We need a wheel hub bearing unit for the driven wheels of a mid-size car. The car plant and garages want to swap it whole with hand tools, with nothing to grease or adjust. Plan on 200,000 a year at a works cost under €22. We're a bearing maker: grinding hours are our bottleneck, and the assembly line gets four people a shift.

The neighbours are fixed. The knuckle has a 92 mm bore and four plain holes on a 117 mm circle at 22, 158, 222 and 318 degrees from the horizontal. M12 bolts go in from behind on R12 ball seats, with 25 mm of knuckle under them; garages use an M12 triple-square key. The wheel face sits 46 mm outboard of the knuckle face. The wheel has a 63.4 bore and five M14 x 1.5 bolts on a 108 circle, whose tips can reach 25 mm inboard of the wheel face. The brake disc has a 63.6 bore, a 6 mm hat and one M6 screw, on the same 108 circle midway between two bolts. Knuckle, disc and wheel bores have 1 mm chamfers. The drive stem has an ISO 4156 spline, 42 teeth, module 0.75, 32.25 across. Its shoulder lands 20 mm inboard of the knuckle face, and its nut, 48 across the flange, goes on from the wheel side. A magnetic speed sensor looks along the axle at a 77 mm circle, its face 16.8 mm inboard of the knuckle face. It wants 48 pulses a turn.

Rate it for 6 kN upward and 4 kN sideways together at the tyre, 330 mm below the axle, and 1,500 N m of drive torque. Keep end play under 0.05 mm, mass under 4 kg, and everything inside a 160 mm circle so the disc clears. It lives in spray and salt, from -30 to 100 °C, with short peaks of 150 after hard braking.

## Design

**What the tyre asks of the bearing**

The side load dominates: 4 kN x 0.33 m = 1,320 N m of tilting moment, on top of 6 kN radially. The 92 mm knuckle bore limits the diameter available to resist it. Grinding hours and €22 limit how many precise rings I can afford.

**Design decisions**

1. **A flanged unit that bolts on.** A plain double-row cartridge pressed into the 92 bore would be simpler, but changing it takes a press. So the outer ring has its own lugs, and the hub is part of the unit.

2. **Two ball rows, back to back.** The rows are 19 mm apart on a 68 mm circle, with a 35 degree contact angle. Their load lines meet the axis 19 + 2 x 34 x tan 35° = 66.6 mm apart, so the moment becomes 1,320 / 0.0666 = 19.8 kN at each load centre. Face to face, the same rows give a 28.6 mm base and 46 kN.

3. **As many balls as the cage allows.** Fifteen 12.7 mm balls stand 14.14 mm apart, centre to centre. With 12.9 mm pockets, that leaves cage fingers 1.24 mm thick at the waist. Sixteen would leave 0.37 mm. I estimate 7.5 kN on the worst ball and 3.4 GPa at its contact, against a 4.2 GPa static limit; a rig must confirm it.

4. **Only one separate inner ring.** One inner raceway must come off, or the balls can't go in. The other is ground directly in the hub. A second loose ring would add 200,000 forgings a year, each with a bore, faces and raceway to grind. Hub and outer ring are 0.53% carbon steel (C45 stands for it in the program), induction hardened 2.8 mm deep. The inner ring is only 4.1 mm thick under its raceway, so it is 100Cr6, hardened through.

5. **Preload locked in 4 mm.** The inner ring's face lies 16 mm inboard of the knuckle face, and the drive joint lands at 20 mm. A nut 4 mm high would have fewer than three threads at 1.5 pitch. Instead the hub's soft end is rolled over the ring into a lip 56 mm across and 4 mm high, whose flat top takes the joint. The ring stops on a step in the hub, and the ball grade sets the preload, nominally 0.02 mm of axial closing. The seat is 47.04 h5 in a 47 H5 bore, 0.018 to 0.040 mm tight.

6. **A wheel flange thick only at the bolts.** The flange is 136 mm across and 7 mm thick at the rim. Ribs bring it to 14.5 mm at the five M14 threads. A flat 14.5 mm flange would add about 0.3 kg. The pilot is 63.5 mm across for the disc and 63.3 for the wheel.

7. **Room for long wheel bolts.** The bolts' inner edges lie at 47 mm radius. A forged, drafted barrel would pass 0.3 mm from their tips. Turning the outer ring's wheel end to 90 mm for 11 mm leaves 2 mm.

8. **Lugs on the knuckle's uneven pattern.** Four lugs 12.5 mm thick are tapped M12 x 1.5. The upper and lower pairs stand 61 mm apart in height, so the moment pulls on two bolts: 1,320 / 0.061 / 2 = 10.8 kN each, plus 1 kN of side load. At 100 N m a bolt clamps with about 100 / (0.2 x 0.012) = 42 kN, so the joint stays closed.

9. **Torque through one piece.** Spline, hub and flange are one forging. With 42 mm of spline and 0.675 mm of tooth contact, flank pressure is 1,500 / 0.01575 / (42 x 42 x 0.675) = 80 MPa.

10. **Three lips at each end.** The outboard seal takes the wheel's spray, so rubber covers its steel case on the wet side and seals in the outer ring. Inboard, a stainless slinger turns with the inner ring, and water must first pass a 0.5 mm gap. Lips and encoder are hydrogenated nitrile rubber, in a grade good for -30 to 150 °C. Handbooks allow plain nitrile only about 120 °C even for short spells, 30 °C short of the peaks after hard braking. Before release, lips and encoder must pass hot and cold tests. The rubber costs more than plain nitrile, and how much has to be worked out. Fluorocarbon rubber would stand the peaks better still, but its usual grades stiffen at about -20 °C.

11. **The speed ring shares the slinger.** Magnetic rubber on its outer face carries 48 pole pairs, 1.0 mm from the sensor. It needs no bracket or extra press fit.

**Making 200,000 a year**

- Hub: hot forged, turned, drilled, tapped, broached, induction hardened and ground. It needs draft, a through bore for the broach and an end left soft for rolling.
- Outer ring: hot forged, turned, tapped and induction hardened. Raceways and seal seats are ground in one holding, so they run true to each other.
- Inner ring: forged, turned, hardened through and ground all over.
- Cages: moulded in glass-filled PA66 (PA6-GF30 stands for it in the program), with pockets open along the axis.
- Seal cases (DC01) and slinger (430 stainless): blanked and drawn. The dies size the inboard case and the slinger to their press fits, which keeps these off the grinders.
- Lips and encoder: vulcanised on to their metal rings; the encoder is then magnetised.
- Bolts: 23MnB4, cold headed, thread rolled, hardened to class 10.9 and zinc-flake coated.
- Bought: 30 graded half-inch balls and about 12 g of grease per unit.

**Putting it together**

1. Gauge the rings and choose the ball grade.
2. Snap the balls into both cages, so that each row is handled as one piece.
3. With the outer ring wheel end up, put in the outboard row and grease, then press in the outboard seal.
4. Insert the hub and turn the unit over.
5. Add the inboard row and grease, and press the inner ring down to its step.
6. Roll the hub's end over and check the turning torque.
7. Press in the inboard seal and slinger together, with a tool that stops on the ring faces.
8. Check run-out, noise and speed signal, then run in the four bolts by hand.

**Check against the brief**

- Knuckle, wheel, disc, spline and nut interfaces: met. The pilots are 0.1 mm under their bores, with 0.8 mm root radii inside the 1 mm chamfers; the spline has 42 teeth of module 0.75, and a 55 mm recess takes the 48 mm nut. The wheel face is 46 mm from the knuckle face, and the lip's top 20 mm.
- Wheel bolts reaching 25 mm: met, with 2 mm beside them.
- 160 mm circle: met; the lugs reach 141 mm.
- Mass under 4 kg: met at 3.5 kg.
- Drive torque: met on the spline flanks, with 80 MPa, or 160 if only half the teeth bear, against about 305 MPa yield for normalised C45. Fatigue under repeated torque: to be tested.
- 6 kN with 4 kN sideways: to be tested. The softer core under the hard layer is estimated just below yield at this load. That margin must be worked out before release; quenching and tempering the forgings first would raise it.
- End play under 0.05 mm: to be tested on every unit; nominally there is none.
- Hand-tool change, no greasing or adjustment: met by the four bolts, sealed grease and factory preload.
- Spray and salt: to be tested.
- -30 to 100 °C: to be tested; it is within the usual range of hydrogenated nitrile. Peaks of 150 °C: to be tested; they reach the top of the range of the grade named in decision 10.
- Speed signal: pole count met, at 48; the sensor's permitted gap must be asked for, and the signal tested at 1.0 mm.
- 200,000 a year with four people a shift: to be tested on the line, once cycle times are worked out. Grinding hours: not worked out yet.
- €22: not costed, which must be done before release. The hub's own raceway, the rolled lip and drawn seal parts serve it; the dearer rubber works against it.

Still open: a hard kerb strike, at about twice the rated side load, would yield the core under the raceways and bring the ball contacts close to the shoulder edges. The buyer must say what strike the unit has to survive; for this one it needs a stronger core and higher shoulders. The outer ring keeps only 1.8 mm of soft steel behind the hard layer at its thinnest. The outboard grease lip runs an estimated 0.8 mm from the balls; the least gap, with all tolerances, has to be worked out.

design.py (build123d, millimetres) builds the pieces and their assembly, and ends with product, the parts list, where each made piece names the folder of its shop programs. Its other words: bodies: what moves as one, the first standing still; joins: how the copies of a body hold; joints: a tree, each at 0 in the pose drawn; couples: gears, screws, belts and cables; order: each copy with the way it comes from, and how far; show: about six seconds of the product at work; stands: false if it is held, hung or bolted down; mounted: what a wall, door or bench holds; set: formed after fitting; comes_out: pulls right out; planet: wheels on a carrier; part_of: the larger machine; carries: the load of its use; yearly: how many are made in a year; spec: the ratings, loads, sizes and flows of such a product; tolerances: datums, sizes and fits that matter, by piece.

FILE: design.py
"""Bolt-on wheel hub bearing unit for a driven wheel, standing on its wheel pilot."""
from math import acos, cos, radians, sin, sqrt, tan

from build123d import *


# Heights above the end of the wheel pilot
WHEEL_FACE = 17  # length of the wheel pilot
LAND_Z = 32.5  # flange root on which the outboard seal runs
RING_END = 33.5  # wheel end of the outer ring
OUTBOARD_ROW, INBOARD_ROW = 46, 65
STEP_Z = 56  # stop for the inner ring
KNUCKLE_FACE = 63
END_FACE = 79
DRAFT = 5  # degrees on forged walls
EDGE = 0.5  # chamfer on turned edges
PILOT_PLAY = 0.1  # off each pilot, for the bore that goes over it
PILOT_ROOT = 0.8

# Balls and raceways
BALL_D, BALLS, BALL_CIRCLE = 12.7, 15, 68  # half-inch balls
CONTACT_ANGLE, INNER_GROOVE, OUTER_GROOVE = 35, 6.55, 6.65  # the grooves' radii
PRELOAD = 0.02  # by which the inner ring closes on the balls; set by the balls' grade
RIB_D = 70  # shoulder between the outer raceways
SHOULDER_D = 67
PITCH_R = BALL_CIRCLE / 2
INNER_RACE_R = PITCH_R + (INNER_GROOVE - BALL_D / 2) * cos(radians(CONTACT_ANGLE)) - INNER_GROOVE
OUTER_RACE_R = PITCH_R - (OUTER_GROOVE - BALL_D / 2) * cos(radians(CONTACT_ANGLE)) + OUTER_GROOVE
INNER_WRAP, OUTER_WRAP = 83, 78  # degrees of arc in a raceway
HARD_DEPTH = 2.8  # induction-hardened layer under the raceways of hub and outer ring

# Hub; its wheel face takes a wheel of the 5 x 108 standard (M14 x 1.5 bolts, 63.4 centre bore) and its disc (63.6 bore, hat 6 or more)
FLANGE_D, RIM_T, WEB_SLOPE = 136, 7, 5
WHEEL_BOLTS, WHEEL_CIRCLE, WHEEL_THREAD, PITCH = 5, 108, 14, 1.5
BOSS_T, BOSS_W, BOSS_END, BOSS_SLOPE, BOSS_RING_D = 14.5, 22, 65, 15, 89
WHEEL_PILOT_D, DISC_PILOT_D, DISC_PILOT_L = 63.4 - PILOT_PLAY, 63.6 - PILOT_PLAY, 5.5
DISC_THREAD, DISC_PITCH, DISC_ANGLE = 6, 1, 180 / WHEEL_BOLTS  # M6 for the screw that holds the disc, between two ribs
RECESS_D, NUT_SEAT, RECESS_ROOT = 55, 20, 2.5  # room for the drive shaft's M24 nut, with a flange of up to 50, and its socket
LAND_D = 83
SEAT_D, SEAT_FIT, SEAT_CORNER = 47, 0.04, 2.5
LIP_D, LIP_H, MOUTH_D, MOUTH_Z = 56, 4, 36.6, 73.5
RELIEF_D = 33.5

# Spline for the drive joint, to ISO 4156: flat root, class 6H
TEETH, MODULE, FLANK_ANGLE = 42, 0.75, 30
SPLINE_FROM, SPLINE_TO = 29, 71
SPLINE_MINOR, SPLINE_D, SPLINE_MAJOR = 30.9, MODULE * TEETH, 32.7
SPACE_W = 1.24  # on the pitch circle, as broached; hardening and the inner ring close it by about 0.02

# Outer ring; it goes into a knuckle's 92 bore, with four M12 x 1.5 holes
PILOT_D, LEAD_D, LEAD_L = 92 - PILOT_PLAY, 91.4, 6
COLLAR_D, LUG_T = 107, 12.5
LUG_CIRCLE, LUG_ANGLES = 117, (22, 158, 222, 318)
LUG_TIP_D, LUG_TIP_W, LUG_FLARE, LUG_CORNER, LUG_BLEND = 141, 18.5, 15, 5, 18
BARREL_D, BAND_D, BAND_L = 92, 90, 11  # the barrel's end is turned, clear of the wheel bolts' tips
BARREL_SLOPE = tan(radians(DRAFT))
BAND_STEP = ((BARREL_D - BAND_D) / 2 + BAND_L * BARREL_SLOPE) / (1 - BARREL_SLOPE)  # the band runs out at 45 degrees
SEAL_BORE = 84.5
PARTING_Z = KNUCKLE_FACE - LUG_T / 2

# Cage, about the middle of its balls
POCKET_D, CAGE_BACK, CAGE_TIP, CAGE_WALL = BALL_D + 0.2, 8.5, 2.6, 3
CAGE_R, CAGE_KNEE, CAGE_REACH, CAGE_TIP_W, CAGE_DRAFT = 33.7, 1.5, 3, 2, 0.2

# Seals, each from the back of its case
SEAL_SET, SEAL_FIT = 0.2, 0.1  # depth below the end faces, and press fit
INBOARD_T, INBOARD_H, CASE_HOLE = 0.8, 6.5, 74.4
OUTBOARD_T, OUTBOARD_H = 0.6, 5.2
CASE_STOP = 1.35  # where the cone begins on which the inboard case's corner seats
JACKET_T, JACKET_FIT = 0.8, 0.3  # rubber round the outboard case, and its press fit
SLINGER_T, SLINGER_D, SLEEVE_END = 0.6, 80.4, -0.3  # pressed to depth by a tool that stops on the rings' faces
NOSE_T, NOSE_L = 0.3, 0.8  # the sleeve's end is coined to a cone that spreads the lips
RUBBER_T, RADIAL_PRESS, SIDE_PRESS = 0.9, 0.35, 0.5  # lips are drawn as moulded, into what they press
HEEL_BORE, HEEL_D, HEEL_H, LIP_ROOT_R, LIP_ROOT_Z = 72.6, 79.2, 2.2, 35.3, 1.75
LIP_DROP = 0.7  # the outboard lips stand so much further from the balls, toward which the grease lip swings when fitted
ENCODER_D, ENCODER_BORE, ENCODER_T, ENCODER_STEP_D, ENCODER_STEP = 82, 67.6, 1, 71.4, 0.2
POLE_PAIRS = 48  # magnetised round the encoder's face
INBOARD_SEAL_Z = END_FACE - SEAL_SET - INBOARD_H
OUTBOARD_SEAL_Z = RING_END + EDGE + OUTBOARD_H
SLINGER_H = INBOARD_H - ENCODER_T
INBOARD_R, SLINGER_R, JACKET_R = (SEAL_BORE + SEAL_FIT) / 2, (SHOULDER_D - SEAL_FIT) / 2, (SEAL_BORE + JACKET_FIT) / 2
OUTBOARD_R = JACKET_R - JACKET_T

# Bolt M12 x 1.5, class 10.9, with an M12 triple-square socket
BOLT_D, NECK_D, NECK_L = 12, 11, 3
BOLT_L, BALL_SEAT_R = 38, 12  # for a knuckle 25 thick
HEAD_D, HEAD_RIM, CROWN_D, CROWN_H = 22, 2.5, 15, 1
BALL_SEAT_H = sqrt(BALL_SEAT_R ** 2 - NECK_D ** 2 / 4) - sqrt(BALL_SEAT_R ** 2 - HEAD_D ** 2 / 4)
HEAD_H = BALL_SEAT_H + HEAD_RIM + CROWN_H
SOCKET_D, SOCKET_DEPTH, SOCKET_MOUTH, SOCKET_FLAT = 12, 4.5, 12.8, 4
SOCKET_CORE = SOCKET_D * cos(radians(45)) / cos(radians(30))

RING_TURN, HUB_TURN = 3.7, 18
BOLT_STANDS = (19.5, 23.5, 18.5, 24.5)  # the bolts are run in by hand; their heads will clamp the car's knuckle

# Ratings: newtons on the wheel, upward and sideways, where the tyre meets the road; drive torque in N m
WHEEL_LOAD, SIDE_LOAD, TYRE_R, DRIVE_TORQUE = 6000, 4000, 330, 1500


def section(corners):
    """A half section about Z through corners (r, z), or (r, z, radius) where they are rounded."""
    with BuildSketch(Plane.XZ) as sketch:
        Polygon(*[corner[:2] for corner in corners], align=None)
        for r, z, radius in [corner for corner in corners if len(corner) == 3]:
            fillet(sketch.vertices().sort_by_distance((r, z))[0], radius)
    return sketch.sketch


def raceway(row, way, bottom_r, shoulder_r, groove_r, wrap):
    """Corners of a raceway that rises from its bottom to a shoulder above (way 1) or below (-1) the row."""
    z = row + way * (groove_r * tan(radians(wrap / 2)) - (groove_r - BALL_D / 2) * sin(radians(CONTACT_ANGLE)))
    return [(bottom_r, z, groove_r), (shoulder_r, z + way * abs(shoulder_r - bottom_r) / tan(radians(wrap)))]


# Raceways
HUB_GROOVE = raceway(OUTBOARD_ROW, -1, INNER_RACE_R, SHOULDER_D / 2, INNER_GROOVE, INNER_WRAP)
RING_GROOVE = raceway(INBOARD_ROW - PRELOAD, 1, INNER_RACE_R, SHOULDER_D / 2, INNER_GROOVE, INNER_WRAP)
OUTBOARD_GROOVE = raceway(OUTBOARD_ROW, 1, OUTER_RACE_R, RIB_D / 2, OUTER_GROOVE, OUTER_WRAP)
INBOARD_GROOVE = raceway(INBOARD_ROW, -1, OUTER_RACE_R, RIB_D / 2, OUTER_GROOVE, OUTER_WRAP)

# Hub, from the rim round the wheel side, up the bore, over the lip and down the bearing side
HUB_RIM = [(FLANGE_D / 2, LAND_Z), (FLANGE_D / 2, WHEEL_FACE + EDGE), (FLANGE_D / 2 - EDGE, WHEEL_FACE)]
HUB_PILOT = [
    (DISC_PILOT_D / 2, WHEEL_FACE, PILOT_ROOT), (DISC_PILOT_D / 2, WHEEL_FACE - DISC_PILOT_L + EDGE),
    (WHEEL_PILOT_D / 2, WHEEL_FACE - DISC_PILOT_L), (WHEEL_PILOT_D / 2, 1), (WHEEL_PILOT_D / 2 - 1, 0)]
HUB_RECESS = [
    (RECESS_D / 2 + EDGE, 0), (RECESS_D / 2, EDGE), (RECESS_D / 2, NUT_SEAT, RECESS_ROOT), (RELIEF_D / 2 + EDGE, NUT_SEAT),
    (RELIEF_D / 2, NUT_SEAT + EDGE), (RELIEF_D / 2, SPLINE_FROM - 1), (SPLINE_MINOR / 2, SPLINE_FROM)]
HUB_MOUTH = [(SPLINE_MINOR / 2, SPLINE_TO), (MOUTH_D / 2, MOUTH_Z, 2)]
HUB_LIP = [
    (MOUTH_D / 2, END_FACE + LIP_H, 3), (LIP_D / 2, END_FACE + LIP_H, 2.5), (LIP_D / 2, END_FACE, 0.8),
    ((SEAT_D + SEAT_FIT) / 2, END_FACE, SEAT_CORNER)]
HUB_RACE = [
    ((SEAT_D + SEAT_FIT) / 2, STEP_Z, 1.5), (INNER_RACE_R - EDGE, STEP_Z), (INNER_RACE_R, STEP_Z - 1),
    *HUB_GROOVE, (SHOULDER_D / 2, LAND_Z, 2.5), (LAND_D / 2, LAND_Z)]
HUB_ROOT = (LAND_D / 2 + 1, WHEEL_FACE + BOSS_T)


def hub_flange(d):
    """The wheel flange as forged: a web that thins toward the rim, with a rib under each wheel bolt."""
    rim_z, slope = WHEEL_FACE + RIM_T, tan(radians(WEB_SLOPE))
    rise = BOSS_T - RIM_T + 1
    spread = rise * tan(radians(BOSS_SLOPE))
    with BuildPart() as flange:
        revolve(section([(0, WHEEL_FACE), (d / 2, WHEEL_FACE), (d / 2, rim_z - (d - FLANGE_D) / 2 * slope),
                         (0, rim_z + FLANGE_D / 2 * slope)]), Axis.Z)
        with BuildSketch(Plane.XY.offset(rim_z - 1)) as ribs:
            Circle(BOSS_RING_D / 2 + spread)
            with PolarLocations(BOSS_END / 2, WHEEL_BOLTS):
                SlotOverall(BOSS_END + 2 * spread, BOSS_W + 2 * spread)
            fillet(ribs.vertices().filter_by(lambda v: v.X ** 2 + v.Y ** 2 < (WHEEL_CIRCLE / 2) ** 2), 5)
        extrude(amount=rise, taper=BOSS_SLOPE)
        fillet(flange.edges().filter_by(lambda e: rim_z < e.bounding_box().min.Z and e.bounding_box().max.Z < rim_z + 3.5), 3)
        fillet(flange.faces().sort_by(Axis.Z)[-1].edges(), 2)
    return flange.part


def spline_outline():
    """Each flank runs straight between three points of its involute"""
    points, flank, across = [], radians(FLANK_ANGLE), (SPLINE_MINOR, SPLINE_D, SPLINE_MAJOR)
    for tooth in range(TEETH):
        for side, d in [(-1, d) for d in across] + [(1, d) for d in across[::-1]]:
            pressure = acos(SPLINE_D * cos(flank) / d)
            angle = radians(360 * tooth / TEETH) + side * (SPACE_W / SPLINE_D + tan(flank) - flank - tan(pressure) + pressure)
            points.append((d / 2 * cos(angle), d / 2 * sin(angle)))
    return points


def make_hub(end=HUB_LIP):
    """Flange, pilot, outboard raceway and spline in one piece; its end is rolled over the inner ring."""
    with BuildPart() as hub:
        add(hub_flange(FLANGE_D + 10))
        revolve(section([*HUB_RIM, (LAND_D / 2, WHEEL_FACE), (LAND_D / 2, LAND_Z)]), Axis.Z, mode=Mode.INTERSECT)
        revolve(section([(HUB_ROOT[0], WHEEL_FACE), *HUB_PILOT, *HUB_RECESS, *HUB_MOUTH, *end, *HUB_RACE, HUB_ROOT]), Axis.Z)
        with BuildSketch(Plane.XY.offset(NUT_SEAT)):
            Polygon(*spline_outline(), align=None)
        extrude(amount=END_FACE - NUT_SEAT, mode=Mode.SUBTRACT)
        with Locations(Pos(0, 0, WHEEL_FACE) * Rot(X=180)):
            with PolarLocations(WHEEL_CIRCLE / 2, WHEEL_BOLTS):
                CounterSinkHole(WHEEL_THREAD / 2, WHEEL_THREAD / 2 + EDGE, counter_sink_angle=90)
            with PolarLocations(WHEEL_CIRCLE / 2, 1, -DISC_ANGLE):
                CounterSinkHole(DISC_THREAD / 2, DISC_THREAD / 2 + EDGE, counter_sink_angle=90)
    return hub.part


# Outer ring: the pilot, and the bore from the inboard end to the wheel end
RING_PILOT = [
    (LEAD_D / 2 - 0.3, END_FACE), (LEAD_D / 2, END_FACE - 0.3), (LEAD_D / 2, END_FACE - LEAD_L),
    (PILOT_D / 2, END_FACE - LEAD_L - EDGE), (PILOT_D / 2, KNUCKLE_FACE, PILOT_ROOT)]
CONE_H = SEAL_BORE / 2 - OUTER_RACE_R
RING_BORE_IN = [
    (SEAL_BORE / 2 + 0.2, END_FACE), (SEAL_BORE / 2, END_FACE - EDGE), (SEAL_BORE / 2, INBOARD_SEAL_Z + CASE_STOP),
    (OUTER_RACE_R, INBOARD_SEAL_Z + CASE_STOP - CONE_H), *INBOARD_GROOVE]
RING_BORE_OUT = [
    (SEAL_BORE / 2 + 0.3, RING_END), (SEAL_BORE / 2, RING_END + 0.8), (SEAL_BORE / 2, OUTBOARD_SEAL_Z + JACKET_T, 0.6),
    (OUTER_RACE_R, OUTBOARD_SEAL_Z + JACKET_T), *OUTBOARD_GROOVE]
RING_BAND = [(BAND_D / 2, RING_END + BAND_L, 1.5), (BAND_D / 2, RING_END + EDGE), (BAND_D / 2 - EDGE, RING_END)]
RING_BARREL = [
    (COLLAR_D / 2 - 2, KNUCKLE_FACE - LUG_T),
    (BARREL_D / 2 + (KNUCKLE_FACE - LUG_T - RING_END) * BARREL_SLOPE, KNUCKLE_FACE - LUG_T, 3),
    (BAND_D / 2 + BAND_STEP, RING_END + BAND_L + BAND_STEP), *RING_BAND]
LUGS = [Rot(Z=angle) * Pos(LUG_CIRCLE / 2, 0, KNUCKLE_FACE) for angle in LUG_ANGLES]


def lug_outline():
    """The knuckle flange at the forging's parting line."""
    length = LUG_TIP_D / 2 - PILOT_D / 2 + 5
    root_w = LUG_TIP_W + 2 * length * tan(radians(LUG_FLARE))
    with BuildSketch(Plane.XY.offset(PARTING_Z)) as outline:
        Circle(COLLAR_D / 2)
        with Locations(*[Rot(Z=angle - 90) * Pos(0, LUG_TIP_D / 2 - length / 2) for angle in LUG_ANGLES]):
            Trapezoid(root_w, length, 90 - LUG_FLARE)
        Circle(LUG_TIP_D / 2 - 0.1, mode=Mode.INTERSECT)
        fillet(outline.vertices().filter_by(lambda v: v.X ** 2 + v.Y ** 2 > (LUG_CIRCLE / 2) ** 2), LUG_CORNER)
        fillet(outline.vertices().filter_by(lambda v: v.X ** 2 + v.Y ** 2 < (LUG_CIRCLE / 2) ** 2), LUG_BLEND)
    return outline.sketch


def lug_plate(top):
    """The knuckle flange, drafted both ways from the parting line."""
    with BuildPart() as plate:
        for height, angle in ((top - PARTING_Z, DRAFT), (-LUG_T / 2, -DRAFT)):
            half = extrude(lug_outline(), height, mode=Mode.PRIVATE)
            add(half.solid().draft(half.faces().filter_by(Plane.XY, reverse=True), Plane.XY.offset(PARTING_Z), angle))
        fillet(plate.faces().sort_by(Axis.Z)[0].edges(), 1.5)
    return plate.part


def make_outer_ring():
    with BuildPart() as ring:
        add(lug_plate(KNUCKLE_FACE))
        Hole(PILOT_D / 2 - 1)
        revolve(section([*RING_PILOT, (COLLAR_D / 2 - 2, KNUCKLE_FACE), *RING_BARREL, *RING_BORE_OUT, *RING_BORE_IN[::-1]]), Axis.Z)
        with Locations(*LUGS):
            CounterSinkHole(BOLT_D / 2, BOLT_D / 2 + EDGE, counter_sink_angle=90)
    return ring.part


# Inner ring: its outside from the small end, and its bore from the large end
INNER_OUTSIDE = [
    (INNER_RACE_R - EDGE, STEP_Z), (INNER_RACE_R, STEP_Z + 1), *RING_GROOVE,
    (SHOULDER_D / 2, END_FACE - EDGE), (SHOULDER_D / 2 - 0.2, END_FACE)]
INNER_BORE = [(SEAT_D / 2, END_FACE, SEAT_CORNER), (SEAT_D / 2, STEP_Z + 2), (SEAT_D / 2 + 1.5, STEP_Z)]


def make_inner_ring():
    with BuildPart() as ring:
        revolve(section([*INNER_OUTSIDE, *INNER_BORE]), Axis.Z)
    return ring.part


def make_ball():
    with BuildPart() as ball:
        Sphere(BALL_D / 2)
    return ball.part


CAGE_SECTION = [
    (CAGE_R - CAGE_WALL, -CAGE_BACK), (CAGE_R - CAGE_DRAFT, -CAGE_BACK), (CAGE_R, -CAGE_KNEE, 1),
    (CAGE_R + CAGE_REACH - 0.1, 0), (CAGE_R + CAGE_REACH, CAGE_TIP), (CAGE_R + CAGE_REACH - CAGE_TIP_W, CAGE_TIP),
    (CAGE_R - CAGE_WALL + CAGE_DRAFT, -CAGE_KNEE)]


def make_cage():
    """A ring with cranked fingers, which snap over each ball by 0.25, so that a row is handled as one."""
    with BuildPart() as cage:
        revolve(section(CAGE_SECTION), Axis.Z)
        with PolarLocations(PITCH_R, BALLS):
            Sphere(POCKET_D / 2, rotation=(0, 90, 0), mode=Mode.SUBTRACT)
    return cage.part


def seal_case(r, height, t):
    with BuildPart() as case:
        revolve(section([(CASE_HOLE / 2, 0), (r, 0, 3 * t), (r, height), (r - t, height), (r - t, t, 2 * t), (CASE_HOLE / 2, t)]), Axis.Z)
    return case.part


def make_inboard_case():
    return seal_case(INBOARD_R, INBOARD_H, INBOARD_T)


def make_outboard_case():
    return seal_case(OUTBOARD_R, OUTBOARD_H, OUTBOARD_T)


def seal_lips(case, heel, root_z, lips):
    """A heel that is bonded to the case, a web, and straight lips, each from its root's radius to the middle of its round tip."""
    with BuildPart() as rubber:
        revolve(section(heel), Axis.Z)
        with BuildSketch(Plane.XZ):
            for root, tip in [(CASE_HOLE / 2, (LIP_ROOT_R, root_z)), *lips]:
                SlotCenterPoint((Vector(root, root_z) + Vector(tip)) / 2, tip, RUBBER_T)
        revolve(axis=Axis.Z)
        add(case, mode=Mode.SUBTRACT)
    return rubber.part


def make_inboard_lips():
    sleeve = SLINGER_R + SLINGER_T + RUBBER_T / 2 - RADIAL_PRESS
    flange = SLINGER_H - SLINGER_T - RUBBER_T / 2 + SIDE_PRESS
    heel = [(HEEL_BORE / 2, 0), (HEEL_D / 2, 0), (HEEL_D / 2, HEEL_H), (HEEL_BORE / 2, HEEL_H)]
    return seal_lips(make_inboard_case(), heel, LIP_ROOT_Z, [
        (LIP_ROOT_R, (sleeve, 0.8)),  # grease lip on the slinger's sleeve
        (LIP_ROOT_R, (sleeve, 3.6)),  # main lip, steep so that the sleeve's cone swings it outward
        (LIP_ROOT_R + 1.6, (LIP_ROOT_R + 3.6, flange))])  # side lip on the slinger's flange


def make_outboard_lips():
    """The rubber also covers the case's wet side, its rim and its outside, where it seals in the outer ring."""
    shoulder = SHOULDER_D / 2 + RUBBER_T / 2 - RADIAL_PRESS
    land = OUTBOARD_SEAL_Z - LAND_Z - RUBBER_T / 2 + SIDE_PRESS
    inside, rim = OUTBOARD_R - OUTBOARD_T - JACKET_T, OUTBOARD_H + JACKET_T
    jacket = [(HEEL_BORE / 2, 0), (HEEL_D / 2, 0), (HEEL_D / 2, -JACKET_T), (JACKET_R - 0.6, -JACKET_T), (JACKET_R, EDGE),
              (JACKET_R, rim, 0.5), (inside, rim, 0.5), (inside, HEEL_H + LIP_DROP, 0.5), (HEEL_BORE / 2, HEEL_H + LIP_DROP)]
    return seal_lips(make_outboard_case(), jacket, LIP_ROOT_Z + LIP_DROP, [
        (LIP_ROOT_R, (shoulder, 0.6 + LIP_DROP)),  # grease lip on the hub's shoulder
        (LIP_ROOT_R, (LIP_ROOT_R + 1.5, land)),  # main lip on the flange root
        (LIP_ROOT_R + 2, (LIP_ROOT_R + 3.5, land))])  # dirt lip


def make_slinger():
    sleeve, under = SLINGER_R + SLINGER_T, SLINGER_H - SLINGER_T
    with BuildPart() as slinger:
        revolve(section([(SLINGER_R, SLEEVE_END), (SLINGER_R + NOSE_T, SLEEVE_END), (sleeve, SLEEVE_END + NOSE_L), (sleeve, under, 2 * SLINGER_T),
                         (SLINGER_D / 2, under), (SLINGER_D / 2, SLINGER_H), (SLINGER_R, SLINGER_H, 3 * SLINGER_T)]), Axis.Z)
    return slinger.part


def make_encoder():
    """Magnetic rubber on the slinger's face, round its rim and down its bend."""
    under, band = SLINGER_H - SLINGER_T, INBOARD_H - ENCODER_STEP
    with BuildPart() as encoder:
        revolve(section([
            (ENCODER_BORE / 2, under - SLINGER_T / 2), (ENCODER_STEP_D / 2, under + SLINGER_T / 2), (SLINGER_D / 2, under),
            (ENCODER_D / 2, under), (ENCODER_D / 2, INBOARD_H, 0.3), (ENCODER_STEP_D / 2, INBOARD_H),
            (ENCODER_STEP_D / 2 - ENCODER_STEP, band), (ENCODER_BORE / 2, band, 0.3)]), Axis.Z)
        add(make_slinger(), mode=Mode.SUBTRACT)
    return encoder.part


SOCKET_PROFILE = [
    (SOCKET_MOUTH / 2, HEAD_H), (SOCKET_CORE / 2 - 0.1, HEAD_H - 1), (SOCKET_CORE / 2 - 0.1, HEAD_H - SOCKET_DEPTH),
    (SOCKET_FLAT / 2, HEAD_H - SOCKET_DEPTH - 1), (0, HEAD_H - SOCKET_DEPTH - 1)]

def bolt_section():
    """A low, crowned head with a ball seat, on a shank whose neck stays at the size of the wire."""
    with BuildSketch(Plane.XZ) as sketch:
        with BuildLine():
            Polyline((HEAD_D / 2, BALL_SEAT_H), (HEAD_D / 2, HEAD_H - CROWN_H), (CROWN_D / 2, HEAD_H), (0, HEAD_H), (0, -BOLT_L),
                     (BOLT_D / 2 - 1, -BOLT_L), (BOLT_D / 2, 1 - BOLT_L), (BOLT_D / 2, -NECK_L - EDGE), (NECK_D / 2, -NECK_L), (NECK_D / 2, 0))
            RadiusArc((NECK_D / 2, 0), (HEAD_D / 2, BALL_SEAT_H), -BALL_SEAT_R)
        make_face()
        fillet(sketch.vertices().group_by(Axis.X)[-1] + sketch.vertices().filter_by_position(Axis.Y, -0.1, 0.1), 0.8)
    return sketch.sketch


def make_bolt():
    with BuildPart() as bolt:
        revolve(bolt_section(), Axis.Z)
        with BuildSketch(Plane.XY.offset(HEAD_H)):
            for angle in (0, 30, 60):
                RegularPolygon(SOCKET_D / 2, 4, rotation=angle)
        extrude(amount=-SOCKET_DEPTH, mode=Mode.SUBTRACT)
        revolve(section([(0, HEAD_H), *SOCKET_PROFILE]), Axis.Z, mode=Mode.SUBTRACT)
    return bolt.part


def ball_places(row, way):
    """The balls of a row: x lies along each one's load line, and it rolls about z."""
    return [Pos(0, 0, row) * Rot(Z=360 * n / BALLS) * Pos(PITCH_R, 0) * Rot(Y=way * CONTACT_ANGLE) for n in range(BALLS)]


BALL_PLACES = ball_places(OUTBOARD_ROW, -1) + ball_places(INBOARD_ROW, 1)

if __name__ == "__main__":
    ball, cage, bolt = make_ball(), make_cage(), make_bolt()
    inboard_seal, outboard_seal = Pos(0, 0, INBOARD_SEAL_Z), Pos(0, 0, OUTBOARD_SEAL_Z) * Rot(X=180)
    assembly = Compound(children=[
        Rot(Z=RING_TURN) * make_outer_ring(),  # Outer ring-1
        Rot(Z=HUB_TURN) * make_hub(),  # Hub-1
        Location() * make_inner_ring(),  # Inner ring-1
        Pos(0, 0, OUTBOARD_ROW) * Rot(X=180) * cage,  # Cage-1
        Pos(0, 0, INBOARD_ROW) * cage,  # Cage-2
        *[place * ball for place in BALL_PLACES],  # Ball
        outboard_seal * make_outboard_case(),  # Outboard case-1
        outboard_seal * make_outboard_lips(),  # Outboard lips-1
        inboard_seal * make_inboard_case(),  # Inboard case-1
        inboard_seal * make_inboard_lips(),  # Inboard lips-1
        inboard_seal * make_slinger(),  # Slinger-1
        inboard_seal * make_encoder(),  # Encoder-1
        *[Rot(Z=RING_TURN) * lug * Pos(0, 0, stand) * bolt for lug, stand in zip(LUGS, BOLT_STANDS)],  # Bolt
    ])

# Each ball with its place, its cage and the ring of its inner raceway
ROLLING = [(f"Ball-{n + 1}", place, *(("outboard cage", "Hub-1") if n < BALLS else ("inboard cage", "Inner ring-1")))
           for n, place in enumerate(BALL_PLACES)]
CAGE_RATIO = (1 - BALL_D * cos(radians(CONTACT_ANGLE)) / BALL_CIRCLE) / 2
BALL_RATIO = -2 * CAGE_RATIO * (1 - CAGE_RATIO) * BALL_CIRCLE / BALL_D
BOLTS = [(f"Bolt-{n + 1}", Rot(Z=RING_TURN) * lug, stand) for n, (lug, stand) in enumerate(zip(LUGS, BOLT_STANDS))]
UP, DOWN = [0, 0, 1], [0, 0, -1]

product = {
    "name": "Wheel hub bearing unit",
    "yearly": 200000,
    "part_of": "car",
    "stands": False,
    "mounted": ["Outer ring-1"],
    "pieces": {
        "Outer ring": {"folder": "outer_ring", "material": "steel C45", "finish": "steel", "threads": [  # its forged faces are painted dark
            {"male": False, "d": BOLT_D, "pitch": PITCH, "from": lug.position, "to": lug.position - (0, 0, LUG_T)} for lug in LUGS]},
        "Hub": {"folder": "hub", "material": "steel C45", "finish": "#242120 paint", "set": True},  # only its forged faces are painted; the lip is bright
        "Inner ring": {"folder": "inner_ring", "material": "bearing steel 100Cr6", "finish": "steel"},
        "Ball": {"bought": f"BALL {BALL_D}"},  # hardened and graded; they run in about 12 g of grease, which is left out
        "Cage": {"folder": "cage", "material": "PA6-GF30", "finish": "#6b4a2b plastic"},
        "Outboard case": {"folder": "outboard_case", "material": "steel DC01", "finish": "blackened steel"},
        "Outboard lips": {"folder": "outboard_lips", "material": "rubber HNBR", "finish": "black rubber"},
        "Inboard case": {"folder": "inboard_case", "material": "steel DC01", "finish": "blackened steel"},
        "Inboard lips": {"folder": "inboard_lips", "material": "rubber HNBR", "finish": "black rubber"},
        "Slinger": {"folder": "slinger", "material": "stainless steel 430", "finish": "stainless steel"},
        "Encoder": {"folder": "encoder", "material": "rubber HNBR", "finish": "#383136 rubber"},
        "Bolt": {"folder": "bolt", "material": "bolt steel 23MnB4", "finish": "zinc steel", "threads": [  # zinc flake
            {"male": True, "d": BOLT_D, "pitch": PITCH, "from": [0, 0, -NECK_L], "to": [0, 0, -BOLT_L]}]},
    },
    "bodies": {
        "outer ring": ["Outer ring-1"],
        "hub": ["Hub-1", "Inner ring-1", "Slinger-1", "Encoder-1"],
        "outboard cage": ["Cage-1"],
        "inboard cage": ["Cage-2"],
        **{ball.lower(): [ball] for ball, *_ in ROLLING},
        **{bolt.lower(): [bolt] for bolt, *_ in BOLTS},
    },
    "joins": [
        ["Inner ring-1", "Hub-1", "press"], ["Hub-1", "Inner ring-1", "stake"],  # the lip is rolled by an orbiting die
        ["Outboard lips-1", "Outer ring-1", "press"], ["Outboard lips-1", "Outboard case-1", "overmould"],
        ["Inboard case-1", "Outer ring-1", "press"], ["Inboard lips-1", "Inboard case-1", "overmould"],
        ["Slinger-1", "Inner ring-1", "press"], ["Encoder-1", "Slinger-1", "overmould"],
        *[[f"Ball-{n + 1}", f"Cage-{n // BALLS + 1}", "snap"] for n in range(2 * BALLS)],
    ],
    "joints": [
        {"name": "wheel", "type": "hinge", "on": "outer ring", "moves": "hub", "at": [0, 0, STEP_Z], "axis": UP},
        {"name": "outboard cage", "type": "hinge", "on": "outer ring", "moves": "outboard cage", "at": [0, 0, OUTBOARD_ROW], "axis": UP},
        {"name": "inboard cage", "type": "hinge", "on": "outer ring", "moves": "inboard cage", "at": [0, 0, INBOARD_ROW], "axis": UP},
        *[{"name": ball.lower(), "type": "hinge", "on": cage, "moves": ball.lower(), "at": place.position, "axis": place.z_axis.direction}
          for ball, place, cage, race in ROLLING],
        *[{"name": bolt.lower(), "type": "screw", "on": "outer ring", "moves": bolt.lower(), "at": lug.position, "axis": UP,
           "pitch": PITCH, "range": [0, 360 * (BOLT_L - stand) / PITCH], "comes_out": True} for bolt, lug, stand in BOLTS],
    ],
    "couples": [
        {"follows": "outboard cage", "drive": "wheel", "ratio": CAGE_RATIO, "between": ["Ball-1", "Outer ring-1"], "friction": True, "planet": True},
        {"follows": "inboard cage", "drive": "wheel", "ratio": CAGE_RATIO, "between": [f"Ball-{BALLS + 1}", "Outer ring-1"], "friction": True, "planet": True},
        *[{"follows": ball.lower(), "drive": "wheel", "ratio": BALL_RATIO, "between": [ball, race], "friction": True, "planet": True}
          for ball, place, cage, race in ROLLING],
    ],
    "order": [
        # The balls are snapped into the cages from inside
        *[{"group": group, "steps": [{"put": [cage]}, *[{"put": [ball], "from": -place.x_axis.direction, "travel": 15} for ball, place, *_ in row]]}
          for group, cage, row in (("outboard row", "Cage-1", ROLLING[:BALLS]), ("inboard row", "Cage-2", ROLLING[BALLS:]))],
        # Lips and encoder are vulcanised on to their rings in the mould, not put on
        {"group": "outboard seal", "steps": [{"put": ["Outboard case-1"]}, {"put": ["Outboard lips-1"], "from": DOWN, "travel": 10}]},
        {"group": "inboard seal", "steps": [{"put": ["Inboard case-1"]}, {"put": ["Inboard lips-1"], "from": UP, "travel": 10}]},
        {"group": "encoder ring", "steps": [{"put": ["Slinger-1"]}, {"put": ["Encoder-1"], "from": UP, "travel": 10}]},
        {"group": "cassette", "steps": [{"put": ["@inboard seal"]}, {"put": ["@encoder ring"], "from": UP, "travel": 10}]},
        # The outer ring lies wheel end up until the hub is in, and then the unit is turned over
        {"put": ["Outer ring-1"]},
        {"put": ["@outboard row"], "from": DOWN, "travel": 30},
        {"put": ["@outboard seal"], "from": DOWN, "travel": 15},
        {"put": ["Hub-1"], "from": DOWN, "travel": 70},
        {"put": ["@inboard row"], "from": UP, "travel": 40},
        {"put": ["Inner ring-1"], "from": UP, "travel": 40},
        {"put": ["@cassette"], "from": UP, "travel": 20},
        {"put": [bolt for bolt, *_ in BOLTS], "from": UP, "travel": 30},
    ],
    # The press fits stay tight at both ends of their bands; slinger and inboard case are sized in the die
    "tolerances": {
        "Hub": {"features": [{"at": [(SEAT_D + SEAT_FIT) / 2, 0, INBOARD_ROW], "size": "h5"}]},
        "Inner ring": {"features": [{"at": [SEAT_D / 2, 0, INBOARD_ROW], "size": "H5"}]},
        "Slinger": {"features": [{"at": [SLINGER_R, 0, SLINGER_H / 2], "size": [-0.06, 0.03]}]},
        "Inboard case": {"features": [{"at": [INBOARD_R, 0, INBOARD_H / 2], "size": [-0.03, 0.07]}]},
    },
    "carries": [{"on": ["Hub-1"], "newtons": WHEEL_LOAD, "way": [0, 1, 0]}],
    "spec": {
        "size": [None, FLANGE_D, None],
        "grams": 3500,
        "mates": [["Hub-1", f"PCD {WHEEL_CIRCLE}"], ["Hub-1", "M14x1.5"], ["Hub-1", "M6"], ["Outer ring-1", "M12x1.5"]],
        "loads": [{"on": "Hub-1", "newtons": WHEEL_LOAD, "way": [0, 1, 0], "at": [0, -TYRE_R, STEP_Z]},
                  {"on": "Hub-1", "newtons": SIDE_LOAD, "way": UP, "at": [0, -TYRE_R, STEP_Z]},
                  # The drive torque goes from the spline to the wheel bolts, not through the balls; this is one bolt's share
                  {"on": "Hub-1", "newtons": DRIVE_TORQUE * 1000 / (WHEEL_BOLTS * WHEEL_CIRCLE / 2), "way": [1, 0, 0], "at": [0, WHEEL_CIRCLE / 2, WHEEL_FACE]}],
    },
    "show": [{"move": {"wheel": 720}, "seconds": 6, "steady": True}],
}
